We supply robots to machine builders, who fit them into their own assembly cells. They now ask us for a four-axis SCARA robot arm that can work in a cleanroom.

1. Reach 600 mm, vertical stroke 180 mm, payload 10 kg.
2. Shoulder and elbow each swing at least ±120°; the tool rolls at least ±300°.
3. Top speeds, lightly loaded: shoulder 250°/s, elbow 600°/s, lift 1,400 mm/s, roll 1,800°/s. Cycle with 2 kg (25 mm up, 300 mm across, 25 mm down, and back): 0.3 s.
4. Repeatability ±0.02 mm at the tool.
5. Air cleanliness around the arm: ISO 14644-1 class 4. Cells offer suction, 10 mbar below room pressure, through a 25 mm hose.
6. It stands on a pedestal or at a table's edge, on four M10 screws at 125 x 150 mm. The base with its connectors fits 320 x 200 mm. Nothing stands more than 700 mm above the mounting face. Mass at most 36 kg.
7. Existing tools clamp on a 20 mm h7 shaft end with a flat and a 14 mm bore.
8. Our controller stands in its own cabinet and feeds 230 V three-phase motors. Its power and signal cables plug in at the base. Twelve user wires and three 4 mm air tubes must be available near the tool.
9. With power off, lift and tool hold their place, and a person at the base can release them. A lamp shows that the drives are live. A 100 N push by hand on the arm does no harm.
10. Cables can be replaced without opening a joint's drive.
11. We need 400 a year. This is a premium product: precision and cleanliness come before cost.
12. We are a machining and assembly shop. Volume does not pay for permanent dies for metal parts, and assembly is by hand with ordinary tools.

The designer's answer:

## What 10 kg at 600 mm asks

The payload alone puts 10 × 9.81 × 0.6 = 59 N m of tilt on the shoulder. With the arms' own weight I estimate 132 N m at rest and 240 N m at the lift's hardest start or stop. At the elbow the estimates are 43 and 115 N m. That rise means 72 / 0.25 = 288 N at the shaft, which would put 132 + 288 × 0.6 = 305 N m on the shoulder, over its bearing's 258. So with 10 kg the controller must limit the lift's acceleration to (240 − 132) / 0.6 = 180 N beyond the weight; the 240 holds only then. The payload's inertia about the shoulder is 10 × 0.6² = 3.6 kg m².

Backlash is the other hard limit. One arc minute at 600 mm is 0.17 mm, over eight times the allowed 0.02 mm.

## Taking the lines over two joints

| Choice | Alternative | Why it loses | Taken |
|---|---|---|---|
| Lines to the head | Hose outside the arm | It flexes in the clean air, beyond the suction | Column and bridge; lines drop down the shoulder axis, run in the first arm and rise on the elbow axis |
| | Up through a hollow shoulder drive | The motor must leave the axis and needs a belt; the lines are trapped in the drive | |
| Arm reducers | Planetary, 1 arc minute | 0.17 mm at the tool | Strain wave |
| Elbow motor | In the base, with a belt | Saves 1.3 × 0.35² = 0.16 kg m², 4 % of the payload's inertia, for a long elastic belt | At the elbow |
| Lift and roll | Screw beside a splined shaft | Needs a travelling yoke and a further bearing | One hollow ball screw spline with two turning nuts |
| Roll reduction 12:1 | One belt stage | With 16 teeth of 5 mm pitch, the large pulley is 306 mm across | Two stages |

The column costs swing: the beam would run into it. Its nose is cut at 45°, so ±137° remains.

Nine lines form a bundle about 15 mm square. Foam-padded straps hold it on both sides of each joint and leave 525 mm free. A turn of 137° twists that by 137 / 0.525 = 261° a metre; the cable is rated for 360.

## Shoulder and elbow

Arms of 350 and 250 mm make the reach. Each joint has a hat-type strain wave unit whose crossed rollers also carry the arm. The hat is fixed on the motor's side, so the 80 and 50 to 1 units give 81 and 51 to 1.

- **Shoulder:** 750 W, 2.4 N m. The motor could give 2.4 × 81 = 194 N m, so the reducer's 82 N m rated and 178 N m peak set the limit. Its bearing takes 258 N m of tilt.
- **Elbow:** 400 W, 1.27 N m, so 65 N m against the reducer's 33 rated and 73 peak. Its bearing takes 187 N m.

The first arm is a hollow beam 98 wide and 68 high. At the hatch, the beam's weakest section near the shoulder, I is about 1.1 × 10⁶ mm⁴; even 240 N m there gives 240,000 × 41 / 1.1 × 10⁶ = 9 MPa. The second arm is a 22 mm plate. Beside its 110 mm bore two strips of 17.5 mm remain, each with an M4 hole, about 2,300 mm³ together: 115,000 / 2,300 = 50 MPa, if the flange in the bore carried nothing.

Rubber buffers touch at 137.5°, just past the controller's limit.

## One shaft that lifts and rolls

The screw's lead is 30 mm, so 1,600 mm/s needs 3,200 rpm at the nut. A 20 mm lead would need 4,800. A 200 W motor drives the nut through 20 and 30 teeth: 0.64 × 1.5 × 2π / 0.030 = 201 N before losses, taken as 180 N. Payload and shaft weigh about 112 N. The motor's 1.3 N m brake holds 408 N. If it closes on a falling shaft at a power cut, up to 408 − 112 = 296 N beyond the weight could put 132 + 296 × 0.6 = 310 N m on the shoulder, over its bearing's 258, and the controller cannot limit that. How much of it the motor's and nut's own inertia takes up must be worked out before release, then tested. If too little, the brake must be weaker: one of 0.8 N m still holds 251 N, and puts at most 132 + (251 − 112) × 0.6 = 215 N m on the shoulder.

That brake is not enough alone. The weight also turns the shaft, with 112 × 0.030 / 2π = 0.53 N m, and a turning shaft sinks along its screw. A 2 N m brake on the roll's countershaft therefore holds 2 × 3 = 6 N m at the tool. The roll motor gives 0.32 × 12 = 3.8 N m before losses.

A switch on the rear panel releases both brakes. Its 24 V comes in by the signal socket, and is gone when the controller is off. So a battery pack must come in the box and be kept at the base; it isn't in the model yet. Its plug must fit that socket and be wired to the 24 V pins alone; with power off it takes the signal cable's place. The two coils draw 0.30 + 0.46 = 0.76 A. Twenty NiMH cells with low self-discharge, of 1.2 V and 2 Ah, give 24 V for 2 / 0.76 = 2.6 hours; they are recharged every six months. The tool must be propped before the switch is pressed, since payload and shaft then sink.

Clamped collars with rubber bumpers end the stroke. A circlip backs the upper one, so the shaft cannot fall out.

## Air should always flow inward

A bellows closes the shaft's exit, and a tail on the rear panel takes the cell's 25 mm hose. The bellows' mean area is 4,240 mm², so at 1.6 m/s it drives 6.8 l/s into the arm. At 10 mbar, a 20 mm suction bore passes at most 40.8 m/s × 314 mm² = 12.8 l/s before losses. The head cover and the lower cover have foam seals. Room air enters at the hubs, through gaps of 0.5 mm round the flanges and 0.75 mm round the cable bushes.

## Pieces without metal dies

| Pieces | Material | Process and what it asks |
|---|---|---|
| Base, column, first arm, elbow bridge | A356 | Sand cast, milled, painted; draft, and openings that hold the cores |
| Shoulder ring, motor flanges, bearing carrier, nut pulleys | 6061-T6 | Turned, then drilled or milled |
| Second-arm plate, nut housing, motor plate and bracket, top plates | 6061-T6 | Milled |
| Two junction boards | FR4 | Etched, soldered |
| Shoulder cap, head cover, lower cover, elbow lid | ABS | Moulded, 2.5 mm walls with draft |
| Oval insert | TPE | Moulded |
| Head bracket | S355 | Laser cut, bent, zinc plated |
| Cable straps | Galvanised DX51D | Laser cut, bent |
| Rear panel, base cover, cable guard, tension bar | Stainless 304 | Laser cut |
| Hatch cover | 5052-H32 | Laser cut, painted |
| Countershaft, stop sleeves | C45 | Turned |
| Bellows rings, end collar, sleeve, stop collars | Stainless 303 | Turned |
| Cable bushes | Acetal | Turned |
| Panel gasket, buffers, bumpers | Foam, rubber | Cut from sheet |

Motors, reducers, screw spline, bellows, belts, the other four pulleys, brakes and connectors are bought.

## Assembly and service

1. The shoulder drive is built on the bench and lowered into the ring on the base. The first arm goes onto its output.
2. The second arm is built on its plate. The first roll belt goes on before the second, which then traps it. The nuts must never run off the shaft.
3. The second arm is hung under the elbow hub. Column, elbow bridge and head bracket follow.
4. The harness is laid and strapped; the first arm's straps are reached through the hatch underneath. Then come the rear panel, shoulder cap and elbow lid.
5. The lower cover and bellows follow, and the head cover goes on last.

For a new harness the covers, panel and straps come off; both reducers stay closed.

## Check against the brief

| Target | Verdict |
|---|---|
| Reach, stroke | Met: 600 and 180 mm |
| Payload 10 kg | Met at rest: 132 of 258 N m. The hardest start, an estimated 240 with the lift's acceleration limited, and side loads on the lowered shaft are to be tested. The brake's stop at a power cut, up to 310, stays open until its real load is worked out or the brake is weaker |
| Swing, roll | Met: ±137° and ±360°. The controller must keep the folded arm out of a zone behind the column |
| Speeds | Met: 300°/s, 720°/s, 1,600 mm/s, 2,000°/s, at 4,050, 6,120, 4,800 and 4,000 motor rpm |
| Cycle 0.3 s | Missed: estimated 0.35 s; larger reducers would enlarge both hubs. To ask the buyer: is 0.35 s enough, or may the hubs grow? |
| Repeatability, class 4 | To be tested |
| Base, height | Met: 286 x 180 mm with connectors; 621 mm |
| Mass 36 kg | Estimated 32 kg; to be weighed |
| Mounting, tool seat | Met: four 11 mm holes for M10 at 125 x 150 mm; shaft end 20 h7 with a flat 1 mm deep and a 14 mm bore |
| Controller plugs, user lines | Met: two sockets at the base; twelve wires and three tubes end on the head's rear step |
| Holding, release, lamp | Holding and lamp met: the brakes hold 408 N against 112 and 6 N m against 0.53, and a lamp is on the cap. Release missed as drawn: with the controller off, the switch on the rear panel works only once a battery pack is plugged in at the base, and that pack has still to be added |
| 100 N push | Joints: 28 N m of extra tilt from a push back on the head, about 65 from one down at full reach. Met at rest: 132 + 65 = 197 of 258 N m at the shoulder, 43 + 29 = 72 of 187 at the elbow. Head bracket: up to 2.3 kN on each foot screw if the cover's rim carried nothing; to be tested |
| Cable replacement | To be tried: both reducers stay closed, but the shoulder motor's leads need the robot off its table |
| 400 a year, no metal dies, hand assembly | No metal dies: met, since metal parts are sand cast, machined, or laser cut and bent. 400 a year by hand isn't shown: the hours for each robot are to be worked out |
| Cost | Not costed |

Two more weak spots remain. Shoulder and elbow have no brakes, so they can be pushed when power is off. Whether their buffers take the drives' peak torque, 178 / 0.069 = 2,580 N at the shoulder and 73 / 0.084 = 870 N at the elbow, has yet to be calculated. They take no crash at full speed: the payload alone then carries ½ × 3.6 × 5.24² = 49 J, or ½ × 10 × 6.28² = 197 J if both joints run at full speed. The controller must prevent that, but if it fails, the arm could strike someone beyond its stops. That need is missed. Before release, the stops and buffers of both joints must be sized to catch the full payload at top speed. To be worked out are the arms' own share of the energy, the buffers' travel within the 137 − 120 = 17° of swing to spare, and the load on the shoulder's lug and stop screws, and on the elbow bridge and the first arm's flanks, between which the elbow's buffers are pressed. The model doesn't have such stops and buffers yet.

design.py (build123d, millimetres) builds the pieces and their assembly, and ends with product, the parts list, where each made piece names the folder of its shop programs. Its other words: bodies: what moves as one, the first standing still; joins: how the copies of a body hold; joints: a tree, each at 0 in the pose drawn; couples: gears, screws, belts and cables; springs: their two ends; cables: drawn only; order: each copy with the way it comes from, and how far; show: about six seconds of the product at work; stands: false if it is held, hung or bolted down; mounted: what a wall, door or bench holds; edge: stands at a table's edge; yearly: how many are made in a year; spec: the ratings, loads, sizes and flows of such a product; drives: what moves each axis; tools: tool points with their payload; unit: two parts of one bought reducer or screw. Part 1 of 5:

FILE: design.py
"""Four-axis cleanroom SCARA: reach 600, stroke 180, payload 10 kg. Millimetres and degrees."""
import functools
import itertools
import math
from collections import namedtuple

from build123d import *


# ---------------------------------------------------------------- patterns and places
Holes = namedtuple("Holes", "kind d depth places")  # a row of a hole table; each hole runs along -z of its place
PITCH = {3: 0.5, 4: 0.7, 5: 0.8, 6: 1, 8: 1.25}
CLEAR = {3: 3.4, 4: 4.5, 5: 5.5, 6: 6.6, 8: 9, 10: 11}
HEAD = {3: 5.5, 4: 7, 5: 8.5, 6: 10, 8: 13}
SOCKET = {3: 2.5, 4: 3, 5: 4, 6: 5, 8: 6}
UP, DOWN = (Align.CENTER, Align.CENTER, Align.MIN), (Align.CENTER, Align.CENTER, Align.MAX)


def tan(degrees):
    return math.tan(math.radians(degrees))


def polar(radius, angles, x=0):
    return [(x + radius * math.cos(math.radians(a)), radius * math.sin(math.radians(a))) for a in angles]


def circle(diameter, count, start=0, x=0):
    return polar(diameter / 2, [start + 360 * k / count for k in range(count)], x)


def pairs(*points):
    return [(x, side * y) for x, y in points for side in (1, -1)]


def mirrored(half):
    """A whole outline from the corners of its +y half."""
    return half + [(c[0], -c[1], *c[2:]) for c in half[::-1] if c[1]]


def oblong(width, heights, radius):
    return [(-width / 2, heights[0], radius), (width / 2, heights[0], radius), (width / 2, heights[1], radius), (-width / 2, heights[1], radius)]


def from_above(points, z):
    return [Location((x, y, z)) for x, y in points]


def from_below(points, z):
    return [Location((x, y, z), (180, 0, 0)) for x, y in points]


def from_behind(points, x):
    return [Location((x, y, z), (0, 90, 0)) for y, z in points]


def from_sides(points, y):
    return [Location((x, side * y, z), (-90 * side, 0, 0)) for x, z in points for side in (1, -1)]


# ---------------------------------------------------------------- axes
ARM_1, ARM_2, STROKE = 350, 250, 180
ELBOW_POSE, SWING, STOP_ANGLE = 15, 137, 137.5  # the buffers touch just past the controller's limits
BUFFER_W, BUFFER_T = 14, 5  # square pads of 90 Shore A at the elbow's stops
LUG_BUFFER_T = 2  # the shoulder's are polyurethane of 95 Shore A, and so thin that the stops hold before the beam meets the column
SEAL_T, SEAL_W, SEAL_GAP = 1.5, 2, 1  # foam strips under the covers, and the gap that they fill
FIT, LARGE_FIT = 0.03, 0.12  # play of a spigot in its bore; the larger is for those over 100 across, and for plastic
PRESS, SLIP = 0.02, 0.05  # a dowel's interference in one piece, and its play in the other
LEAD_IN = 0.5
WASHER_BORE, WASHER_T, LOCK_WASHER_D, SPRING_WASHER_D = 4.3, 0.5, 7, 8  # washers for M4, drawn pressed flat
CAPTIVE_BORE, SCREW_NECK_D, SCREW_NECK_L = 3.6, 3.5, 1.6  # a captive washer's bore, and the plain neck of its M4 screw
CAST_DRAFT = 1.1

# ---------------------------------------------------------------- bought drives
Servo = namedtuple("Servo", "frame length pilot pcd screw flange shaft reach key brake bearing sockets")  # sockets: power, encoder, brake
J1_SERVO = Servo(80, 125, 70, 90, 6, 8, 19, 35, 6, 0, (20, 42, 12), (6, -6))
J2_SERVO = Servo(60, 105, 50, 70, 4, 6.5, 14, 30, 5, 0, (15, 32, 9), (-4, -15.5))
J3_SERVO = Servo(60, 116, 50, 70, 4, 6.5, 11, 30, 0, 24, (12, 28, 8), (-13.5, 17, 2))
J4_SERVO = Servo(40, 70, 30, 46, 4, 5.5, 8, 25, 0, 0, (8, 22, 7), (4, -7))
BRAKE_OHMS = 80, 52  # the coils of J3 and J4
ENCODER_L, PILOT_H, PLUG_SIZE, KEY_L, SHAFT_FLAT = 20, 2.5, (11, 10, 14), 16, 0.5
Reducer = namedtuple("Reducer", "ratio flange pcd screw body output height cup bolt_pcd bolts o_ring")
# Hat units: their crossed rollers run round the outside, and bear 258 and 187 N m of tilt. With 10 kg at full reach the shoulder's has 132 N m
# at rest, and 240 at the hardest start or stop of the lift; the elbow's 43 and 115.
J1_GEAR = Reducer(80, 110, 102, 4, 85, 76, 42, 63, 57, 12, 90)
J2_GEAR = Reducer(50, 90, 84, 3, 70, 62, 38, 51, 46, 8, 73)  # both have the outer sizes of their frame
GEAR_BRIM_T, GEAR_FLANGE_T, GEAR_TEETH_W, GEAR_OUTPUT_T, GEAR_SCREWS, OUTPUT_O_RING, CUP_WALL = 3, 18, 10, 13, 12, 24, 0.8
GROOVE_W, GROOVE_DEPTH = 2.7, 1.5  # face groove for a 2 mm O-ring
Belt = namedtuple("Belt", "pitch width teeth small large")
LIFT_BELT, FIRST_BELT, SECOND_BELT = Belt(5, 15, 53, 20, 30), Belt(3, 15, 88, 18, 72), Belt(5, 15, 70, 16, 48)
Tooth = namedtuple("Tooth", "land back groove depth tip")  # HTD: land under the pitch line, back over it, groove's width and depth, radius of its mouth
TOOTH = {3: Tooth(0.38, 0.8, 1.9, 1.28, 0.3), 5: Tooth(0.57, 1.1, 3.2, 2.16, 0.5)}
BELT_FLANK = [(0.36, 0), (0.29, 0.19), (0.21, 0.32), (0.12, 0.39)]  # half an HTD belt's tooth, from root to crest, in pitches
SHAFT_D, SHAFT_BORE, SHAFT_L, SHAFT_TIP, LEAD = 20, 14, 545, 33, 30  # tool seat: 20 h7 with a 14 bore
NUT_BODY, NUT_FLANGE, NUT_FLANGE_T, NUT_PCD, NUT_END, NUT_END_D, NUT_END_PCD, NUT_PILOT = 48, 64, 6, 56, 15, 40, 31, 25
SCREW_NUT_L, SPLINE_NUT_L = 45, 59


def pitch_radius(pitch, teeth):
    return pitch * teeth / (2 * math.pi)


def centres(belt):
    """The distance between the pulleys at which the belt is taut."""
    small, large, c = pitch_radius(belt.pitch, belt.small), pitch_radius(belt.pitch, belt.large), belt.pitch * belt.teeth / 3
    for _ in range(30):
        lean = math.asin((large - small) / c)
        c = (belt.pitch * belt.teeth - math.pi * (large + small) - 2 * lean * (large - small)) / (2 * math.cos(lean))
    return c


LIFT_MOTOR_X = -ARM_2 + centres(LIFT_BELT)
COUNTER_X = -ARM_2 + centres(SECOND_BELT)
ROLL_MOTOR_X = COUNTER_X + centres(FIRST_BELT)

# ---------------------------------------------------------------- base
FOOT_T, FOOT_L, FOOT_W, FOOT_R = 20.8, 169, 180, 16
TONGUE_END, TONGUE_ROOT_W, TONGUE_END_W = 171, 100, 86
FOOT_BOLTS = pairs((-62.5, 75), (62.5, 75))  # four M10 on 125 x 150
DRUM_D, DRUM_TOP = 162, 255
DRUM_WALL, DRUM_MOUTH, DRUM_FLANGE_T, DRUM_PILOT = 9, 120, 18, 126
RECESS_D, RECESS_W, RECESS_END, RECESS_DEPTH = 148, 34, 165, 4.5  # for the base cover
CHANNEL_W, CHANNEL_TOP, CHANNEL_X = 22, 15, (102, 122)  # way of the J1 leads
BASE_COVER_T, BASE_COVER_SCREWS = 1.5, polar(67, range(30, 360, 60)) + [(157, 0)]
RING_D, RING_T, RING_SPIGOT, RING_NOTCH_W, RING_NOTCH_DEPTH = 161, 24, 4, 11, 8
RING_TOP = DRUM_TOP + RING_T
RING_PCD, RING_ANGLES = 147, (30, 60, 120, 150, 210, 240, 300, 330)
RING_SCREWS, RING_DOWEL = polar(RING_PCD / 2, RING_ANGLES), [(RING_PCD / 2, 0)]
STOP_R, STOP_SLEEVE_D, STOP_SLEEVE_H = 74.5, 12, 8
STOPS, SPARE_STOPS = polar(STOP_R, (-20, 20)), polar(STOP_R, (90, 135, 225, 270))
# Zeros: a pin through arm and ring sets the shoulder's, one through plate and arm the elbow's. With the elbow pinned, a square from the plate's side
# to the shaft's flat sets the roll's, and a depth gauge from the plate's underside to the shaft's tip the lift's.
ZERO_PIN, ELBOW_PIN_R = [(-STOP_R, 0)], 67.5
FLANGE_D, FLANGE_T, FLANGE_RIM_T, FLANGE_SPIGOT_D, FLANGE_SPIGOT_L = 126, 6, 8, 110, 18  # motor flanges
FLANGE_SCREWS = circle(118, 12, 15)
HAT_RELIEF = 1  # room under each hat's diaphragm, which flexes along the axis

# ---------------------------------------------------------------- column and shoulder cap
COLUMN_SEAT, COLUMN_TOP, COLUMN_W = 22, 416, 78
COLUMN_NOSE, COLUMN_CORNER, COLUMN_BACK = 83, 122, 165
COLUMN_WALL, COLUMN_SOLE, WINDOW_W, WINDOW_Z = 6, 37, 52, (41, 364)
COLUMN_SCREWS, COLUMN_DOWELS = pairs((131, 12.5), (148, 12.5)), pairs((140.5, 31))  # the screws are reached through the window
BRIDGE_D, BRIDGE_UNDER, BRIDGE_NECK_W, BRIDGE_END_W, BRIDGE_END, FLARE_TOP = 138, 386, 70, 84, 168, 408
SKIRT_UNDER, BUSH_SEAT, TROUGH_FLOOR = 381, 389, 393
BUSH_D, BUSH_BORE, BUSH_FLANGE_D, BUSH_FLANGE_T, BUSH_L, BUSH_SCREWS = 70.6, 44, 88, 2.5, 14, pairs((0, 40.3))  # cable bushes
BUSH_NOSE_D = 69.5  # below its seat, a bush runs clear in the hub's mouth
COLUMN_STRAP_Z, COLUMN_EARTH, COLUMN_EARTH_X, BOSS_W = 345, [(-22, 82), (22, 82), (22, 100)], 133, 12  # on bosses in the column
TERMINAL_T, TERMINAL_L, TERMINAL_BARREL = 0.8, 18, 4  # each earth screw holds a toothed washer and one ring terminal
PANEL_T, GASKET_T, PANEL_W, PANEL_Z, PANEL_SEAT_TOP = 2, 1, 76, (28, 381), 387
PANEL_CORNERS, WINDOW_CORNERS = oblong(PANEL_W, PANEL_Z, 3), oblong(WINDOW_W, WINDOW_Z, 5)
PANEL_X, PANEL_BOSS_D = COLUMN_BACK + 0.7 * GASKET_T, 7  # a boss at each screw stops the panel with its gasket squeezed by 30 %
GASKET_HOLE = PANEL_BOSS_D + 0.5
PANEL_SCREWS = [(y, 42 + 81.5 * k) for k in range(5) for y in (-32.5, 32.5)]
POWER_PORT, SIGNAL_PORT, BRAKE_SWITCH = [(0, 60)], [(0, 105)], [(-17, 262)]
SUCTION_PORT, BASE_UNIONS, BASE_USER, EARTH = [(0, 148)], [(y, 182) for y in (-15, 0, 15)], [(10, 222)], [(-18, 82.5)]
BOARD_L, BOARD_W, BOARD_T, BOARD_POST, BOARD_HOLES = 56, 36, 1.6, 6, pairs((-24, 14), (24, 14))
BASE_BOARD_Z, POST_D = 302, 4.2
BASE_PLUGS = {"signal": (-15, 0), "trunk": (15, 0), "J1 encoder": (-6, -9), "switch": (4, -11), "lamp": (4, 11)}  # on the base's board
HEAD_PLUGS = {"trunk": (-17, 0), "J3 brake": (-10, -2), "J4 brake": (-13, -13), "J3 encoder": (7, -13), "J2 encoder": (-4, 14), "J4 encoder": (-4, -14)}
WALL = 2.5  # of all mouldings
CAP_D, CAP_SHOULDER, CAP_CROWN_D, CAP_TOP, CAP_RIDGE_W, CAP_END_W, CAP_END, CAP_NECK_TOP = 132, 437, 80, 460, 66, 79, 165.5, 434
CAP_BREAK, CAP_FALL, CAP_FLOOR, CAP_RIDGE_DROP = 91, 18, 3, 0.3
CAP_SCREWS, CAP_POCKET_D = polar(60, (135, 225)), 16
CAP_REAR_SCREWS, CAP_REAR_POCKET_D = pairs((161, 21)), 11
CAP_PLATE_X, HEAD_PLATE_X, TOP_PLATE_PITCH = -18.5, -191, 42
TOP_PLATE_L, TOP_PLATE_W, TOP_PLATE_T, TOP_PLATE_R = 58, 20, 4, 1.5
LAMP_X, LAMP_HOLE = 148, 16.2
LAMP = Location((LAMP_X, 0, CAP_TOP - CAP_RIDGE_DROP - (LAMP_X - CAP_BREAK) * tan(CAP_FALL)), (0, CAP_FALL, 0))

# ---------------------------------------------------------------- first arm
SHOULDER_D, ELBOW_D, HUB_LOW, HUB_TOP = 135, 141, 281, 380
BEAM_W, BEAM_LOW, BEAM_TOP, BEAM_R, BEAM_BLEND, BEAM_FLARE = 98, 301.5, 369.5, 5, 9, 50
BEAM_CREASE, BEAM_KEEL = 335.5, [(-400, BEAM_LOW - 9), (-245, BEAM_LOW, 200), (100, BEAM_LOW)]  # its widest line, and its underside
ARM_WALL, BEAM_CEILING, HUB_CEILING, WEB_TOP, HUB_MOUTH = 6.5, 361, 371, 335, 71
SKIRT_BORE, SKIRT_DEPTH, SKIRT_CORE, OUTPUT_PILOT = 127, 12, 119, 3
VENT_D, VENT_R = 5, 42  # through each hub's web: the suction draws air in past the reducer's seal
LUG_R, LUG_OVER_BUFFERS, LUG_BUFFER_X = 82, 45, -72
LUG_W = LUG_OVER_BUFFERS - 2 * LUG_BUFFER_T
ELBOW_LUG_R, ELBOW_LUG_W = 76, 14  # for the elbow's zero pin
RIB_X, RIB_R, RIB_Z = -288, 5, (318, 353)
NOTCH_X, NOTCH_Y, NOTCH_FLOOR, LEDGE_END, LEDGE_FLOOR = (-264, -245, -224), 28, 335, -280, 360
STRAP_X, STRAP_PITCH, STRAP_SEAT, LEDGE_SCREWS = (-122, -192), 57, 366, pairs((-271.5, 37))
# Screwed home, a strap leaves 16 x 11 over its pad for a harness that packs 13 high: the pad is squeezed by a quarter or more
STRAP_T, STRAP_W, STRAP_EAR, STRAP_SPAN, STRAP_ROOM, PAD_T, CLINCH_HOLE = 2, 14, 6, 16, 19, 8, 5.4
HATCH_X, HATCH_L, HATCH_W, HATCH_RIM, HATCH_T = sum(STRAP_X) / 2, 100, 52, 12, 3  # under the straps
HATCH_SEAT, HATCH_RIM_TOP = BEAM_LOW + 3.5, 314
HATCH_SCREWS = [(HATCH_X + way * x, y) for way in (1, -1) for x, y in [*pairs(((HATCH_L - HATCH_W) / 2, (HATCH_W + HATCH_RIM) / 2)), ((HATCH_L + HATCH_RIM) / 2, 0)]]
ARM_EARTH, ARM_EARTH_Z = [(HATCH_X - way * 15, way * 19) for way in (1, -1)], 337  # on bosses over the hatch
PIN_WAY_D, PIN_WAY_LOW, PIN_POST_D = 12, 300, 20  # the zero pin's way runs in a post, which keeps it from the harness
CAST_STOCK = 2

# ---------------------------------------------------------------- second arm, with x = 0 on the elbow
PLATE_LOW, PLATE_TOP, PLATE_W, PLATE_D, NOSE_X, WAIST_R = 258, 280, 89, 144, -258, 50
SIDE_HOLES, SIDE_HOLE_Z = (-250, -225, -200), 269
WELL_X, WELL_Y, WELL_END, WELL_CEILING, WELL_CHAMFER = (-120, -103), (7, 19.5), -62, 274, 1  # cable ways
GUARD_X, GUARD_W, GUARD_T, GUARD_SEAT, GUARD_SCREWS = (-123, -83), 46, 2, PLATE_LOW + 2.5, [(-116, 0), (-90, 0)]  # shuts them off from the belt
AIR_WAY_X, AIR_WAY_L, AIR_WAY_W = -207, 34, 12  # from the lower cover to the head
WEDGE_REACH, WEDGE_TOP, ELBOW_BUFFER_REACH, ELBOW_BUFFER_Z = (72, 93), 326, 84, 316  # the buffers' seats on the elbow bridge, measured along the folded beam
SLIDE = 1.5  # travel each way for tensioning a belt
HOUSING_W, HOUSING_L, HOUSING_SEAT, HOUSING_H, HOUSING_GAP, CHEEK_START = 64, 114, 54, 88, 48, 29  # nut housing
HOUSING_SCREWS, HOUSING_DOWEL, MOTOR_PLATE_SCREWS = pairs((52, 28), (98, 28)), [(75, 28)], pairs((34, 28), (105, 28))  # the spline nut is the housing's pilot
MOTOR_PLATE_X, MOTOR_PLATE_T, BAR_T, BAR_SCREWS = (27, 111.5), 8, 4, [(-28, 66), (28, 66)]
CARRIER_D, CARRIER_SPIGOT, CARRIER_LOW, CARRIER_TOP, CARRIER_EAR_D, CARRIER_EAR_T = 55, 32, -21, 18, 80, 8  # countershaft
CARRIER_SCREWS, CARRIER_W = pairs((-33, 7), (33, 7)), 46  # in slots of its ears
BRAKE_D, BRAKE_L, BRAKE_FLANGE_T, BRAKE_SCREWS, BRAKE_BORE, BRAKE_KEY = 40, 20, 3, circle(48, 4, 45), 8, (2, 8)  # J4's brake
ARMATURE_Z, ARMATURE_T, BRAKE_HUB_D, BRAKE_HUB_L = PLATE_TOP + CARRIER_TOP + BRAKE_L + 0.2, 5, 16, 13
COUNTER_D, COUNTER_Z, COUNTER_BEARINGS, CIRCLIP_SLOT = 10, (220, 331), (261, 285), 1.3
CARRIER_GROOVE = 27.2, (COUNTER_BEARINGS[1] + 8 - PLATE_TOP, COUNTER_BEARINGS[1] + 8 - PLATE_TOP + CIRCLIP_SLOT)  # DIN 472
BRACKET_L, BRACKET_W, BRACKET_LOW, BRACKET_WEB, BRACKET_GAP, BRACKET_SCREWS = 42, 72, 231, 5, 48, pairs((-12, 30), (12, 30))  # J4 motor
FIRST_BELT_Z, SECOND_BELT_Z, LIFT_BELT_Z = 248, 230, 357.5
SCREW_PULLEY_H, SPLINE_PULLEY_H, SPLINE_PULLEY_HUB, PULLEY_BORE, PULLEY_GRIP = 17, 22, 4, 21.5, 10
COLLAR_D, COLLAR_T, COLLAR_SLIT, COLLAR_SCREW_X, COLLAR_SEAT, COLLAR_SEAT_W = 38, 12, 1.5, 14.3, 5, 8  # stop collars
BUMPER_D, BUMPER_BORE, BUMPER_T, OVERRUN = 36, 20.5, 6, 3
THRUST_WASHER = 22, 38, 1.5  # faces the upper bumper, which would else jam on the turning screw pulley
UPPER_STOP_Z = PLATE_TOP + HOUSING_SEAT + NUT_END + SCREW_PULLEY_H + STROKE + OVERRUN + THRUST_WASHER[2]
LOWER_STOP_Z = PLATE_LOW - NUT_END - SPLINE_PULLEY_H - OVERRUN
QUILL_GROOVE, QUILL_GROOVE_Z = 19, UPPER_STOP_Z + BUMPER_T + COLLAR_T  # a DIN 471 ring backs the upper collar, so that the shaft can't drop out

SIDE_DRAFT, FRAME_W, FRAME_WALL, FRAME_CORNER, FRAME_NOSE = 1.35, 84, 5, -123, -83  # elbow bridge
BAND, BAND_D, DECK, BAND_UNDER, TONGUE_H = 2.4, 147, 407, 386, 5
TONGUE_STEP, RIM_PLAY = 0.7, 0.3  # the head cover stands 1 clear of the cast tongue
SEAM = [(-320, 308), (-184, 308, 174), (-88.5, DECK, 52), (90, DECK)]  # upper edge of the band
HEM = [(-320, 277), (-183, 277, 188), (-74, BAND_UNDER, 48), (90, BAND_UNDER)]  # its lower edge
RIDGE_W, RIDGE_TOP, RIDGE_FRONT, HOOD_UNDER, HATCH_BACK = 62, 417, -134, 400, -126
CROWN_D, CROWN_TOP, LID_D, LID_BORE = 108, 420, 100, 90
CROWN_T, LID_LEDGE, LID_SKIRT, PRY_W, PRY_DEPTH = 8, 6.5, 3, 8, 1.5
FINGER_X, FINGER_W, FINGER_T, FINGER_L, FINGER_SLIT, LID_BARB = 20, 6, 1.1, 9, 1, 0.45  # the lid's four catches
FRAME_SCREWS, FRAME_DOWELS, FRAME_BOSS_D, FRAME_BOSS_H = pairs((-140, 37.5), (-288, 17.5)), pairs((-163, 37.5)), 11, 17
HEAD_STRAP_X, HEAD_STRAP_PITCH, DUCT_ROOF, MAST_SCREWS = -114, 38, 411, pairs((-129, 22))

HEAD_TOP, HEAD_FRONT_Z, HEAD_FLAT_X, HEAD_BACK_X = 617, 599, -203, -179  # head cover
HEAD_LOW, HEAD_R, MIDDLE_GROW, FLANK_GROW = 290, 3.2, 0.7, 1.7
TOWER_FOOT, TOWER_R, TOWER_LEAN, TOWER_DRAFT = (-258.4, 445), 37.7, 4.4, 1.25
STEP_Z, STEP_X = 506, (-163, -116)
UPPER_CREASE = [(-310, 460), (-289, 460, 36), (-150, 585)]
LOWER_CREASE = [(-254, HEAD_LOW), (-250, 406, 16), (-107.8, 495.5, 7), (-103, HEAD_LOW)]
LIP = [(-320, 315), (-193, 315, 154), (-106, 404), (-104, 290)]
OVAL_X, OVAL_L, OVAL_W, OVAL_SLOT_W = -240.5, 69, 26, 19
OVAL_BEAD = 0.6
USER_X, USER_WINDOW = -141, (18, 63)
HEAD_UNIONS, HEAD_USER, STEP_SCREWS = [(USER_X, y) for y in (-24, -9.5, 5)], [(USER_X, 22)], pairs((-156, 28), (-128.5, 29))
MAST_T, MAST_W, MAST_TOP_W, MAST_WEB_X, MAST_X, MAST_END, HEAD_BOARD_Z = 3, 66, 56, -119.5, -183, -200, 550  # head bracket
HEAD_EARTH = [(0, 512)]  # on its upright, under the board
MAST_FOOT, SHELF_TOP, MAST_TOP = RIDGE_TOP - 1, STEP_Z - WALL, HEAD_TOP - WALL

LIP_TOP, LIP_LOW, LIP_PLAY = 259.5, 252, 0.3  # lower cover
TRAY_DRAFT, TRAY_FLOOR = 2, [(-320, 216), (-170, 216, 40), (-84, 191, 80), (0, 191)]
BOWL_D, BOWL_LOW, BOWL_DRAFT, BOWL_R = 143, 133, 5, 10
HUMP_W, HUMP_LOW, HUMP_FRONT, HUMP_R, HUMP_BLEND = 58, 157, (-128, -143), 8, 8
SNOUT_D, SNOUT_LOW, SNOUT_HOLE = 79, 175, 44
SIDE_SCREWS, SIDE_SLOT_W, SIDE_SLOT_TOP = pairs((-62, 41)), 14, 234
TRAY_SCREWS, TRAY_SEAT, SNOUT_SCREWS = pairs((-190, 32)), 255, circle(51, 4, 45)

BELLOWS_D, BELLOWS_Z, FOLDS, CUFF_D, CUFF_L = 86, (123, 163), 17, 58, 7
UPPER_RING_D, UPPER_RING_T, NECK_L = 69, 5, 10
END_D, END_Z, LOWER_RING_T = 71, (100, 113), 3
SLEEVE_D, SLEEVE_HEAD_D, SLEEVE_Z, END_BEARING_Z, END_SCREWS = 25, 33, (101.5, 128), 106, circle(48, 4, 45)
SLEEVE_GROOVE = 23.9, (END_BEARING_Z - SLEEVE_Z[0] - CIRCLIP_SLOT, END_BEARING_Z - SLEEVE_Z[0])  # DIN 471
FLAT_Z, FLAT_DEPTH = (10, 20), 1

# ---------------------------------------------------------------- hole tables
BASE_HOLES = [
    Holes("through", CLEAR[10], FOOT_T - 6, from_below(FOOT_BOLTS, 0)),
    Holes("flat", 21, 8, from_above(FOOT_BOLTS, FOOT_T + 1)),
    Holes("ream", 8, 10, from_below([(0, 82), (0, -82)], 0)),  # for the table's dowels
    Holes("tap", 4, 8, from_below(BASE_COVER_SCREWS, RECESS_DEPTH)),
    Holes("tap through", 8, COLUMN_SEAT - RECESS_DEPTH, from_below(COLUMN_SCREWS, RECESS_DEPTH)),
    Holes("ream through", 6 - PRESS, COLUMN_SEAT, from_below(COLUMN_DOWELS, 0)),
    Holes("tap", 6, 16, from_above(RING_SCREWS, DRUM_TOP)),
    Holes("ream", 5 - PRESS, 7, from_above(RING_DOWEL, DRUM_TOP))]
RING_HOLES = [
    Holes("through", CLEAR[6], RING_T, from_above(RING_SCREWS, RING_T)),
    Holes("tap", 4, 12, from_above(FLANGE_SCREWS, RING_T)),
    Holes("tap", 6, 14, from_above(STOPS + SPARE_STOPS, RING_T)),
    Holes("ream", 6, 10, from_above(ZERO_PIN, RING_T)),
    Holes("ream", 5 + SLIP, 7, from_below(RING_DOWEL, 0))]
COLUMN_STRAP_SCREWS = [(side * HEAD_STRAP_PITCH / 2, COLUMN_STRAP_Z) for side in (1, -1)]
COLUMN_HOLES = [
    Holes("through", CLEAR[8], COLUMN_SOLE + CAST_STOCK - COLUMN_SEAT, from_below(COLUMN_SCREWS, COLUMN_SEAT)),
    Holes("ream", 6 + SLIP, 9, from_below(COLUMN_DOWELS, COLUMN_SEAT)),
    Holes("tap", 4, 9, from_behind(PANEL_SCREWS, PANEL_X)),
    Holes("tap", 4, 11, from_above(CAP_SCREWS + CAP_REAR_SCREWS, COLUMN_TOP)),
    Holes("tap", 5, 9.5, from_behind(COLUMN_STRAP_SCREWS, COLUMN_CORNER)),
    Holes("tap", 4, 8, from_behind(COLUMN_EARTH, COLUMN_EARTH_X)),
    Holes("tap through", 3, BUSH_SEAT - SKIRT_UNDER, from_above(BUSH_SCREWS, BUSH_SEAT))]
BUSH_HOLES = [Holes("through", CLEAR[3], BUSH_FLANGE_T, from_above(BUSH_SCREWS, BUSH_FLANGE_T))]
PLATE_DOWELS = FRAME_DOWELS + [(x - ARM_2, y) for x, y in HOUSING_DOWEL]
PLATE_HOLES = [
    Holes("tap", 4, 12, from_above(FLANGE_SCREWS, PLATE_TOP)),
    Holes("ream through", 4, PLATE_TOP - PLATE_LOW, from_above([(ELBOW_PIN_R, 0)], PLATE_TOP)),
    Holes("ream", 4 - PRESS, 7, from_above(PLATE_DOWELS, PLATE_TOP)),
    Holes("tap", 4, 10, from_above([(COUNTER_X + x, y) for x, y in CARRIER_SCREWS], PLATE_TOP)),
    Holes("tap", 3, 8, from_below(GUARD_SCREWS, GUARD_SEAT)),
    Holes("through", CLEAR[4], PLATE_TOP - PLATE_LOW, from_above(circle(NUT_PCD, 6, x=-ARM_2) + [(x - ARM_2, y) for x, y in HOUSING_SCREWS] + FRAME_SCREWS, PLATE_TOP)),
    Holes("flat", 8, 6, from_below([(x - ARM_2, y) for x, y in HOUSING_SCREWS] + FRAME_SCREWS, PLATE_LOW)),
    Holes("tap", 5, 11, from_below([(ROLL_MOTOR_X + x, y) for x, y in BRACKET_SCREWS], PLATE_LOW)),
    Holes("tap", 4, 13, from_below(SIDE_SCREWS + TRAY_SCREWS, PLATE_LOW)),
    Holes("tap", 6, 8, from_sides([(SIDE_HOLES[0], SIDE_HOLE_Z)], PLATE_W / 2)),
    Holes("tap", 4, 8, from_sides([(x, SIDE_HOLE_Z) for x in SIDE_HOLES[1:]], PLATE_W / 2))]
GUARD_HOLES = [Holes("through", CLEAR[3], GUARD_T, from_below(GUARD_SCREWS, 0)), Holes("sink", 6.8, 3.4, from_below(GUARD_SCREWS, 0))]
HOUSING_HOLES = [
    Holes("ream", 4 + SLIP, 6, from_below(HOUSING_DOWEL, 0)),
    Holes("tap", 4, 9, from_below(circle(NUT_PCD, 6), 0)),
    Holes("tap", 4, 11, from_below(HOUSING_SCREWS, 0)),
    Holes("tap", 4, 12, from_above(circle(NUT_PCD, 6), HOUSING_SEAT)),
    Holes("tap", 4, 10, from_above(MOTOR_PLATE_SCREWS, HOUSING_H)),
    Holes("tap", 4, 10, from_behind(BAR_SCREWS, HOUSING_L))]
MOTOR_PLATE_HOLES = [
    Holes("tap through", 4, MOTOR_PLATE_T, from_above(circle(J3_SERVO.pcd, 4, 45, centres(LIFT_BELT)), MOTOR_PLATE_T)),
    Holes("tap", 4, 12.5, from_behind([(0, MOTOR_PLATE_T / 2)], MOTOR_PLATE_X[1]))]
CARRIER_HOLES = [Holes("tap", 3, 8.5, from_above(BRAKE_SCREWS, CARRIER_TOP))]
BRACKET_HOLES = [Holes("tap through", 4, BRACKET_WEB, from_below(circle(J4_SERVO.pcd, 4, 45), 0))]
FRAME_HOLES = [
    Holes("tap", 4, 11, from_below(FRAME_SCREWS, PLATE_TOP)),
    Holes("ream", 4 + SLIP, 6, from_below(FRAME_DOWELS, PLATE_TOP)),
    Holes("tap through", 3, BUSH_SEAT - SKIRT_UNDER, from_below(BUSH_SCREWS, SKIRT_UNDER)),
    Holes("tap through", 4, MAST_FOOT - DUCT_ROOF, from_above(MAST_SCREWS, MAST_FOOT)),
    Holes("through", CLEAR[4], MAST_FOOT - DUCT_ROOF, from_above(pairs((HEAD_STRAP_X, HEAD_STRAP_PITCH / 2)), MAST_FOOT))]
COLLAR_HOLES = [
    Holes("through", CLEAR[4], COLLAR_SEAT - COLLAR_SLIT / 2, [Location((COLLAR_SCREW_X, -COLLAR_SEAT, COLLAR_T / 2), (90, 0, 0))]),
    Holes("tap through", 4, 15, [Location((COLLAR_SCREW_X, 0, COLLAR_T / 2), (90, 0, 0))])]
UPPER_RING_HOLES = [Holes("tap", 3, 7, from_above(SNOUT_SCREWS, 0))]
LOWER_RING_HOLES = [Holes("tap", 3, 7, from_below(END_SCREWS, 0))]
END_HOLES = [Holes("flat", 6.5, 7, from_below(END_SCREWS, 0)), Holes("through", CLEAR[3], END_Z[1] - END_Z[0], from_below(END_SCREWS, 0))]
SLEEVE_SCREWS = [Rot(0, 0, turn) * Location((SLEEVE_HEAD_D / 2, 0, 20.5), (0, 90, 0)) for turn in (-30, 90)]
SLEEVE_HOLES = [Holes("tap through", 4, (SLEEVE_HEAD_D - SHAFT_D) / 2 + 0.5, SLEEVE_SCREWS)]
TOP_PLATE_HOLES = [Holes("through", CLEAR[3], TOP_PLATE_T, from_above(pairs((0, TOP_PLATE_PITCH / 2)), TOP_PLATE_T)),
                   Holes("sink", 6.8, 3.4, from_above(pairs((0, TOP_PLATE_PITCH / 2)), TOP_PLATE_T))]


def flange_holes(gear, servo):
    return [Holes("through", CLEAR[4], FLANGE_RIM_T, from_above(FLANGE_SCREWS, FLANGE_RIM_T)),
            Holes("tap", gear.screw, 4 * gear.screw - 2, from_above(circle(gear.pcd, GEAR_SCREWS), FLANGE_T)),
            Holes("tap", servo.screw, 2 * servo.screw + 3, from_below(circle(servo.pcd, 4, 45), -FLANGE_SPIGOT_L))]


def output_bolts(gear, x=0):
    return circle(gear.bolt_pcd, gear.bolts, 180 / gear.bolts, x)


def pulley_holes(height):
    return [Holes("through", CLEAR[4], height, from_above(circle(NUT_END_PCD, 6), height)),
            Holes("flat", 7.5, height - PULLEY_GRIP, from_above(circle(NUT_END_PCD, 6), height))]


# each hub of the first arm: its place, diameter, reducer, and the height of that reducer's output face
HUBS = [(0, SHOULDER_D, J1_GEAR, RING_TOP + FLANGE_T + J1_GEAR.height), (-ARM_1, ELBOW_D, J2_GEAR, PLATE_TOP + FLANGE_T + J2_GEAR.height)]
STRAP_SCREWS = pairs(*[(x, STRAP_PITCH / 2) for x in STRAP_X])
ARM_HOLES = [
    *[Holes("through", CLEAR[5], WEB_TOP - face, from_above(output_bolts(gear, x), WEB_TOP)) for x, _, gear, face in HUBS],
    *[Holes("ream", 4 + SLIP, 5, from_below([(x + gear.bolt_pcd / 2, 0)], face)) for x, _, gear, face in HUBS],
    Holes("flat", 12, BEAM_TOP + 1 - STRAP_SEAT, from_above(STRAP_SCREWS, BEAM_TOP + 1)),
    Holes("through", CLEAR[4], STRAP_SEAT - BEAM_CEILING, from_above(STRAP_SCREWS, STRAP_SEAT)),
    Holes("flat", 10, 2.5, from_above(LEDGE_SCREWS, LEDGE_FLOOR)),
    Holes("tap", 4, 8, from_above(LEDGE_SCREWS, LEDGE_FLOOR - 2.5)),
    *[Holes("through", VENT_D, WEB_TOP + 2 * CAST_STOCK + OUTPUT_PILOT - face, from_below(pairs((x, VENT_R)), face - OUTPUT_PILOT - CAST_STOCK)) for x, _, _, face in HUBS],
    Holes("tap", 4, 8, from_below(ARM_EARTH, ARM_EARTH_Z)),
    Holes("tap through", 4, HATCH_RIM_TOP - HATCH_SEAT, from_below(HATCH_SCREWS, HATCH_SEAT)),
    Holes("flat", PIN_WAY_D, HUB_TOP - PIN_WAY_LOW, from_above(ZERO_PIN, HUB_TOP)),
    Holes("ream through", 6, PIN_WAY_LOW - HUB_LOW, from_below(ZERO_PIN, HUB_LOW)),
    Holes("ream", 4, 8, from_below([(ELBOW_PIN_R - ARM_1, 0)], HUB_LOW))]
HATCH_HOLES = [Holes("through", CLEAR[4], HATCH_T, from_below(HATCH_SCREWS, 0)), Holes("sink", 9, 4.5, from_below(HATCH_SCREWS, 0))]


# ================================================================ sketches and features
def figure(corners, plane=Plane.XY):
    """A closed outline; a third number rounds its corner."""
    clockwise = sum(a[0] * b[1] - b[0] * a[1] for a, b in zip(corners, corners[1:] + corners[:1])) < 0
    with BuildSketch(plane) as sketch:
        Polygon(*[c[:2] for c in (corners[::-1] if clockwise else corners)], align=None)
        for x, y, radius in (c for c in corners if len(c) > 2):
            fillet(sketch.vertices().sort_by_distance((x, y, 0))[0], radius)
    return sketch.sketch


def level(z):
    return Plane.XY.offset(z)


def rise(sketch, height, taper=0, mode=Mode.ADD):
    """Extrudes a level sketch up or down; a taper narrows it on the way."""
    way = (0, 0, math.copysign(1, height))
    with BuildPart() as prism:
        extrude(sketch, amount=abs(height), dir=way)
        if taper:
            draft([f for f in prism.faces() if abs(f.normal_at().Z) < 0.1], Plane(origin=sketch.face().center(), z_dir=way), taper)
    add(prism.part, mode=mode)


def turn(corners, x=0, mode=Mode.ADD):
    """Revolves (radius, height) corners about an upright axis."""
    return revolve(figure(corners, Plane.XZ.shift_origin((x, 0, 0))), Axis((x, 0, 0), (0, 0, 1)), mode=mode)


def round_bar(d, low, high, points=((0, 0),), mode=Mode.ADD):
    with Locations(*[(x, y, low) for x, y in points]):
        Cylinder(d / 2, high - low, align=UP, mode=mode)


def block(xs, ys, zs, mode=Mode.ADD):
    with Locations((min(xs), min(ys), min(zs))):
        Box(abs(xs[1] - xs[0]), abs(ys[1] - ys[0]), abs(zs[1] - zs[0]), align=Align.MIN, mode=mode)


def pilot_bore(d, mouth, end, x=0):
    """An upright bore with a lead-in at its mouth."""
    way = math.copysign(LEAD_IN, end - mouth)
    turn([(0, mouth), (d / 2 + LEAD_IN, mouth), (d / 2, mouth + way), (d / 2, end), (0, end)], x, Mode.SUBTRACT)


def face_groove(o_ring, low, x=0):
    turn([(o_ring / 2, low), (o_ring / 2 + GROOVE_W, low), (o_ring / 2 + GROOVE_W, low + GROOVE_DEPTH), (o_ring / 2, low + GROOVE_DEPTH)], x, Mode.SUBTRACT)


def slots(points, length, width, z):
    with BuildSketch(level(z)) as sketch:
        with Locations(*points):
            SlotOverall(length, width)
    return sketch.sketch


def cut_holes(table):
    for kind, d, depth, places in table:
        with Locations(*places):
            if kind == "sink":
                Cone(0, d / 2, depth, align=DOWN, mode=Mode.SUBTRACT)
            else:
                Cylinder(d / 2, depth, align=DOWN, mode=Mode.SUBTRACT)
            if kind == "tap":
                Cylinder((d - PITCH[d]) / 2, depth + 2 * PITCH[d], align=DOWN, mode=Mode.SUBTRACT)
            if kind == "ream":
                Cylinder(round(d) / 2 - 0.1, depth + 1, align=DOWN, mode=Mode.SUBTRACT)


def across(corners, lean=0, reach=110):
    """A side outline drawn right across the product. lean: the degrees by which it climbs to each side of the middle, a casting's draft."""
    face = figure(corners, Plane.XZ)
    with BuildPart() as solid:
        for side in (1, -1):
            extrude(face, amount=reach, dir=(0, side, tan(lean)))
    return solid.part


def above(line, lean=0, shift=0):
    """All that lies over a line of the side outline."""
    return across([(x, z + shift, *r) for x, z, *r in line] + [(line[-1][0], 700), (line[0][0], 700)], lean)


def below(line, lean=0, shift=0):
    return across([(x, z + shift, *r) for x, z, *r in line] + [(line[-1][0], -50), (line[0][0], -50)], lean)


def flat(z):
    return [(-450, z), (250, z)]


def keyhole(d, width, end, z, blend=0, round_end=False):
    """A disc about the origin with a bar of that width out to x = end."""
    with BuildSketch(level(z)) as sketch:
        Circle(d / 2)
        with Locations((end / 2, 0)):
            Rectangle(abs(end), width)
        if round_end:
            with Locations((end, 0)):
                Circle(width / 2)
        if blend:
            fillet([v for v in sketch.vertices() if abs(math.hypot(v.X, v.Y) - d / 2) < 0.01 and abs(abs(v.Y) - width / 2) < 0.01], blend)
    return sketch.sketch


def bullet(centre, radius, tail, z):
    """A round nose toward -x and straight sides; tail: the corners of the +y half behind them."""
    with BuildSketch(level(z)) as sketch:
        add(figure(mirrored([(centre, radius), *tail])))
        with Locations((centre, 0)):
            Circle(radius)
    return sketch.sketch


# ================================================================ base
def column_section(z, inset=0):
    side = COLUMN_W / 2 - inset
    return figure(mirrored([(COLUMN_NOSE + 1.41 * inset, 0, 22 - inset), (COLUMN_CORNER + 0.41 * inset, side), (COLUMN_BACK - inset, side)]), level(z))


def foot_outline(z):
    lean = tan(CAST_DRAFT)
    corner = FOOT_L / 2 - lean * FOOT_W / 2
    return figure(mirrored([(-FOOT_L / 2 - 0.5, 0), (-corner - 0.5, FOOT_W / 2, FOOT_R), (corner + 0.5, FOOT_W / 2, FOOT_R), (FOOT_L / 2 - 0.3, TONGUE_ROOT_W / 2, 4),
                            (TONGUE_END - lean * TONGUE_END_W / 2, TONGUE_END_W / 2, 5), (TONGUE_END, 0)]), level(z))


@functools.cache
def base_body():
    with BuildPart() as body:
        rise(foot_outline(0), FOOT_T + 1)
        add(above(flat(FOOT_T), -CAST_DRAFT), mode=Mode.SUBTRACT)
        block((-FOOT_L, 2 * FOOT_L), (-FOOT_W, 0), (0, 2 * FOOT_T), Mode.SUBTRACT)
        fillet([e for e in body.edges() if e.bounding_box().min.Z > FOOT_T / 2 and e.center().Y > 0.1], 2)
        mirror(about=Plane.XZ)
        round_bar(DRUM_D, 0, DRUM_TOP)
        rise(column_section(FOOT_T / 2), COLUMN_SEAT - FOOT_T / 2)
    return body.part


def base_core(past=0):
    mouth, inside = DRUM_MOUTH / 2, DRUM_D / 2 - DRUM_WALL
    with BuildPart() as core:
        turn([(0, -past), (mouth, -past), (mouth, FOOT_T - 2, 3), (inside, FOOT_T + 4, 6), (inside, DRUM_TOP - DRUM_FLANGE_T - 14, 6),
              (mouth, DRUM_TOP - DRUM_FLANGE_T, 3), (mouth, DRUM_TOP + past), (0, DRUM_TOP + past)])
    return core.part


def recess_outline(z, play=0):
    return keyhole(RECESS_D - 2 * play, RECESS_W - 2 * play, RECESS_END - RECESS_W / 2, z, 6 + play, True)


def channel_outline(start, z):
    return figure(mirrored([(start, CHANNEL_W / 2, 7), (CHANNEL_X[1], CHANNEL_W / 2, 7)]), level(z))


def make_base():
    with BuildPart() as base:
        add(base_body())
        add(base_core(), mode=Mode.SUBTRACT)
        pilot_bore(DRUM_PILOT, DRUM_TOP, DRUM_TOP - RING_SPIGOT - 1)
        rise(recess_outline(0), RECESS_DEPTH, mode=Mode.SUBTRACT)
        rise(channel_outline(DRUM_MOUTH / 2 - 15, 0), CHANNEL_TOP, mode=Mode.SUBTRACT)
        rise(channel_outline(CHANNEL_X[0], 0), COLUMN_SEAT, mode=Mode.SUBTRACT)
        cut_holes(BASE_HOLES)
    return base.part


def make_base_cover():
    with BuildPart() as cover:
        rise(recess_outline(0, 0.5), BASE_COVER_T)
        round_bar(CLEAR[4], 0, BASE_COVER_T, BASE_COVER_SCREWS, Mode.SUBTRACT)
    return cover.part


def ring_section():
    bore, spigot, rim, c = FLANGE_SPIGOT_D / 2, (DRUM_PILOT - LARGE_FIT) / 2, RING_D / 2, LEAD_IN
    return [(bore, -RING_SPIGOT), (spigot - c, -RING_SPIGOT), (spigot, c - RING_SPIGOT), (spigot, 0), (rim - c, 0), (rim, c), (rim, RING_T - 1),
            (rim - 1, RING_T), (bore + c, RING_T), (bore, RING_T - c)]


def ring_notches(angles=RING_ANGLES):
    with BuildSketch(level(RING_T)) as sketch:
        with Locations(*[Rot(0, 0, angle) * Pos(RING_PCD / 2 + RING_NOTCH_W / 2, 0) for angle in angles]):
            SlotOverall(2 * RING_NOTCH_W, RING_NOTCH_W)
    return sketch.sketch


def make_shoulder_ring():
    with BuildPart() as ring:
        turn(ring_section())
        rise(ring_notches(), -RING_NOTCH_DEPTH, mode=Mode.SUBTRACT)
        cut_holes(RING_HOLES)
    return ring.part


def stop_sleeve_section():
    bore, rim, c = 6.2 / 2, STOP_SLEEVE_D / 2, LEAD_IN
    return [(bore, 0), (rim, 0), (rim, STOP_SLEEVE_H - c), (rim - c, STOP_SLEEVE_H), (bore, STOP_SLEEVE_H)]


def make_stop_sleeve():
    with BuildPart() as sleeve:
        turn(stop_sleeve_section())
    return sleeve.part


def buffer_pad(thickness):
    with BuildPart() as pad:
        Box(BUFFER_W, BUFFER_W, thickness, align=UP)
    return pad.part


def make_buffer():
    return buffer_pad(BUFFER_T)


def make_lug_buffer():
    return buffer_pad(LUG_BUFFER_T)


def flange_section(gear, servo):
    motor, pilot, spigot, rim, low, c = servo.pilot / 2, gear.flange / 2, (FLANGE_SPIGOT_D - LARGE_FIT) / 2, FLANGE_D / 2, -FLANGE_SPIGOT_L, LEAD_IN
    return [(motor, low + c), (motor + c, low), (spigot - c, low), (spigot, low + c), (spigot, 0), (rim, 0), (rim, FLANGE_RIM_T - c), (rim - c, FLANGE_RIM_T),
            (pilot + c, FLANGE_RIM_T), (pilot, FLANGE_RIM_T - c), (pilot, FLANGE_T),
            (gear.body / 2, FLANGE_T), (gear.body / 2, FLANGE_T - HAT_RELIEF), (motor, FLANGE_T - HAT_RELIEF)]


def motor_o_ring(servo):
    return servo.pilot + 3


def motor_flange(gear, servo):
    """An O-ring on each face and the motor's shaft seal keep the reducer's grease in."""
    with BuildPart() as flange:
        turn(flange_section(gear, servo))
        face_groove(gear.o_ring, FLANGE_T - GROOVE_DEPTH)
        face_groove(motor_o_ring(servo), -FLANGE_SPIGOT_L)
        cut_holes(flange_holes(gear, servo))
    return flange.part


def make_j1_flange():
    return motor_flange(J1_GEAR, J1_SERVO)


def make_j2_flange():
    return motor_flange(J2_GEAR, J2_SERVO)


# ================================================================ column
def bridge_plan(d, neck, end_width, end, z, blend=24):
    """The shoulder's disc, the neck, and the flare over the column."""
    with BuildSketch(level(z)) as sketch:
        if d:
            add(keyhole(d, neck, COLUMN_CORNER - 22, 0, blend))
        add(figure(mirrored([(10, neck / 2), (COLUMN_CORNER - 16, neck / 2, 30), (COLUMN_CORNER + 2, end_width / 2, 12), (end - 0.8, end_width / 2, 3), (end, 0)])))
    return sketch.sketch

@functools.cache
def column_body():
    with BuildPart() as bridge:
        rise(bridge_plan(BRIDGE_D, BRIDGE_NECK_W, BRIDGE_END_W, BRIDGE_END, BAND_UNDER - 1), COLUMN_TOP - BAND_UNDER + 1)
        add(below(flat(BRIDGE_UNDER), CAST_DRAFT), mode=Mode.SUBTRACT)
        flare = [(COLUMN_W / 2 - 0.3, BRIDGE_UNDER), (BRIDGE_END_W / 2 + 0.3, FLARE_TOP), (BRIDGE_END_W, FLARE_TOP), (BRIDGE_END_W, BRIDGE_UNDER)]
        for side in (1, -1):
            extrude(figure([(side * y, z) for y, z in flare], Plane.YZ.offset(COLUMN_CORNER - 20)), amount=80, dir=(1, 0, 0), mode=Mode.SUBTRACT)
    with BuildPart() as body:
        round_bar(SHOULDER_D - 1, SKIRT_UNDER, BUSH_SEAT)
        rise(column_section(COLUMN_SEAT), TROUGH_FLOOR - COLUMN_SEAT)
        add(bridge.part)
    return body.part


@functools.cache
def column_core(past=0):
    wall, floor, half = COLUMN_WALL, COLUMN_SOLE + CAST_STOCK, BOSS_W / 2
    with BuildPart() as core:
        rise(column_section(floor, wall), COLUMN_TOP + past - floor)
        block((COLUMN_BACK - 16, COLUMN_BACK), (-COLUMN_W / 2, COLUMN_W / 2), (floor, COLUMN_TOP + past), Mode.SUBTRACT)  # posts for the panel's screws
        block((COLUMN_BACK - 17, COLUMN_BACK - 10), (-WINDOW_W / 2, WINDOW_W / 2), (floor, COLUMN_TOP + past))
        block((COLUMN_NOSE, COLUMN_CORNER), (-COLUMN_W / 2, COLUMN_W / 2), (COLUMN_STRAP_Z - half, COLUMN_STRAP_Z + half), Mode.SUBTRACT)  # the strap's seat
        for y, z in COLUMN_EARTH:
            block((COLUMN_NOSE, COLUMN_EARTH_X), (y - math.copysign(half, y), 2 * y), (z - half, z + half), Mode.SUBTRACT)
        extrude(figure(WINDOW_CORNERS, Plane.YZ.offset(COLUMN_BACK - 12)), amount=12 + past, dir=(1, 0, 0))
        rise(keyhole(BRIDGE_D - 2 * wall, BRIDGE_NECK_W - 2 * wall, COLUMN_CORNER + 5, TROUGH_FLOOR, 24 + wall), COLUMN_TOP + past - TROUGH_FLOOR)
        round_bar(13, TROUGH_FLOOR, COLUMN_TOP + CAST_STOCK + 3, CAP_SCREWS, Mode.SUBTRACT)
        round_bar(BUSH_D - 5, SKIRT_UNDER - 1 - past, TROUGH_FLOOR)
    return core.part


def bush_seat():
    pilot_bore(BUSH_D, BUSH_SEAT, HUB_TOP)
    round_bar(BUSH_FLANGE_D + 1, BUSH_SEAT, TROUGH_FLOOR + 1, mode=Mode.SUBTRACT)


def sole_seat(x):
    """The seat of the column's screws, milled in through the window."""
    return figure(oblong(WINDOW_W - 2, (COLUMN_SOLE, COLUMN_SOLE + 13), 5.5), Plane.YZ.offset(x))


def make_column():
    with BuildPart() as column:
        add(column_body())
        add(column_core(), mode=Mode.SUBTRACT)
        bush_seat()
        block((COLUMN_BACK, BRIDGE_END + 1), (-COLUMN_W, COLUMN_W), (COLUMN_SEAT, PANEL_SEAT_TOP), Mode.SUBTRACT)
        with Locations(*from_behind(PANEL_SCREWS, COLUMN_BACK)):
            Cylinder(PANEL_BOSS_D / 2, PANEL_X - COLUMN_BACK, align=UP)
        rise(channel_outline(CHANNEL_X[0], COLUMN_SEAT), COLUMN_SOLE + CAST_STOCK - COLUMN_SEAT, mode=Mode.SUBTRACT)
        extrude(sole_seat(COLUMN_CORNER), amount=COLUMN_BACK - COLUMN_CORNER, dir=(1, 0, 0), mode=Mode.SUBTRACT)
        cut_holes(COLUMN_HOLES)
    return column.part


def bush_section():
    """The cable bush reaches down into the turning hub: the narrow gap round it is the labyrinth."""
    bore, nose, body, step, low = BUSH_BORE / 2, BUSH_NOSE_D / 2, (BUSH_D - LARGE_FIT) / 2, SKIRT_UNDER - BUSH_SEAT, -BUSH_L
    return [(bore, low + 3), (bore + 3, low), (nose - 1, low), (nose, low + 1), (nose, step), (body, step + body - nose), (body, 0),
            (BUSH_FLANGE_D / 2, 0), (BUSH_FLANGE_D / 2, BUSH_FLANGE_T), (bore + 4, BUSH_FLANGE_T), (bore, BUSH_FLANGE_T - 4)]


def make_cable_bush():
    with BuildPart() as bush:
        turn(bush_section())
        cut_holes(BUSH_HOLES)
    return bush.part


def board_posts(z):
    return [(y, z + x) for x, y in BOARD_HOLES]


PANEL_CUTOUTS = [(CLEAR[4], PANEL_SCREWS + EARTH), (27.2, POWER_PORT + SIGNAL_PORT + SUCTION_PORT), (10.2, BASE_UNIONS), (12.2, BASE_USER), (6.2, BRAKE_SWITCH),
                 (POST_D, board_posts(BASE_BOARD_Z))]


def panel_outline():
    return figure(PANEL_CORNERS)


def make_rear_panel():
    with BuildPart() as panel:
        rise(panel_outline(), PANEL_T)
        for d, points in PANEL_CUTOUTS:
            round_bar(d, 0, PANEL_T, points, Mode.SUBTRACT)
    return panel.part


def make_panel_gasket():
    with BuildPart() as gasket:
        rise(panel_outline(), GASKET_T)
        rise(figure(WINDOW_CORNERS), GASKET_T, mode=Mode.SUBTRACT)
        round_bar(GASKET_HOLE, 0, GASKET_T, PANEL_SCREWS, Mode.SUBTRACT)
    return gasket.part


def bare_board():
    with BuildPart() as board:
        with BuildSketch():
            RectangleRounded(BOARD_L, BOARD_W, 2)
            with Locations(*BOARD_HOLES):
                Circle(1.6, mode=Mode.SUBTRACT)
        extrude(amount=BOARD_T)
    return board.part


def make_base_board():
    return bare_board()


def make_head_board():
    return bare_board()


def tapered_bar(d, low, high, points, draft=1, mode=Mode.ADD):
    """A boss or pocket with draft: d at its foot, narrowing upward."""
    with Locations(*[(x, y, low) for x, y in points]):
        Cone(d / 2, d / 2 - (high - low) * tan(draft), high - low, align=UP, mode=mode)


@functools.cache
def cap_body(inset=0):
    """The shoulder cap's outside or, with an inset, the room in it."""
    rim, top = CAP_D / 2 - inset, CAP_TOP - inset
    with BuildPart() as ridge:
        rise(bridge_plan(0, CAP_RIDGE_W - 2 * inset, CAP_END_W - 2 * inset, CAP_END - inset, COLUMN_TOP), 46, 2)
        add(above([(-10, top), (CAP_BREAK, top, 194), (200, top - (200 - CAP_BREAK) * tan(CAP_FALL))], 0, -CAP_RIDGE_DROP), mode=Mode.SUBTRACT)
        fillet([e for e in ridge.edges() if e.bounding_box().min.Z > COLUMN_TOP + 5 and e.bounding_box().max.X > 20 and e.bounding_box().size.Y < 50], 2.4 - 0.7 * inset)
    with BuildPart() as body:
        shoulder = rim - (CAP_SHOULDER - COLUMN_TOP) * tan(3)
        turn([(0, COLUMN_TOP), (rim, COLUMN_TOP), (shoulder, CAP_SHOULDER - 0.4 * inset, 4 - inset), (51 - 0.7 * inset, CAP_SHOULDER + 9 - 0.7 * inset, 25 + inset),
              (CAP_CROWN_D / 2 + 2 - 0.5 * inset, top, 9 - inset), (0, top)])
        add(ridge.part)
        rise(figure(mirrored([(30, 54 - inset), (64, CAP_RIDGE_W / 2 + 1.5 - inset, 22 + inset), (98, CAP_RIDGE_W / 2 - 2.5 - inset)]), level(COLUMN_TOP)), CAP_NECK_TOP - inset - COLUMN_TOP, 3)
    return body.part


@functools.cache
def cap_room():
    with BuildPart() as room:
        add(cap_body(WALL))
        tapered_bar(CAP_POCKET_D + 2 * WALL - 2, COLUMN_TOP, CAP_TOP, CAP_SCREWS, -1, Mode.SUBTRACT)
        tapered_bar(CAP_REAR_POCKET_D + 2 * WALL - 1, COLUMN_TOP, CAP_TOP, CAP_REAR_SCREWS, -1, Mode.SUBTRACT)
        tapered_bar(8, CAP_TOP - 9, CAP_TOP, pairs((CAP_PLATE_X, TOP_PLATE_PITCH / 2)), -1, Mode.SUBTRACT)
    return room.part


@functools.cache
def cap_outside():
    with BuildPart() as cap:
        add(cap_body())
        for points, d in ((CAP_SCREWS, CAP_POCKET_D - 1), (CAP_REAR_SCREWS, CAP_REAR_POCKET_D)):
            tapered_bar(d, COLUMN_TOP + CAP_FLOOR, CAP_TOP + 1, points, -1, Mode.SUBTRACT)
            round_bar(CLEAR[4], COLUMN_TOP, COLUMN_TOP + CAP_FLOOR, points, Mode.SUBTRACT)
        round_bar(4, CAP_TOP - 7, CAP_TOP, pairs((CAP_PLATE_X, TOP_PLATE_PITCH / 2)), Mode.SUBTRACT)  # for brass inserts
    return cap.part


def make_shoulder_cap():
    with BuildPart() as cap:
        add(cap_outside())
        add(cap_room(), mode=Mode.SUBTRACT)
        with Locations(LAMP):
            Cylinder(LAMP_HOLE / 2, 8, mode=Mode.SUBTRACT)
    return cap.part


def make_top_plate():
    with BuildPart() as plate:
        with BuildSketch():
            RectangleRounded(TOP_PLATE_W, TOP_PLATE_L, 3)
        extrude(amount=TOP_PLATE_T)
        fillet(plate.edges().group_by(Axis.Z)[-1], TOP_PLATE_R)
        cut_holes(TOP_PLATE_HOLES)
    return plate.part
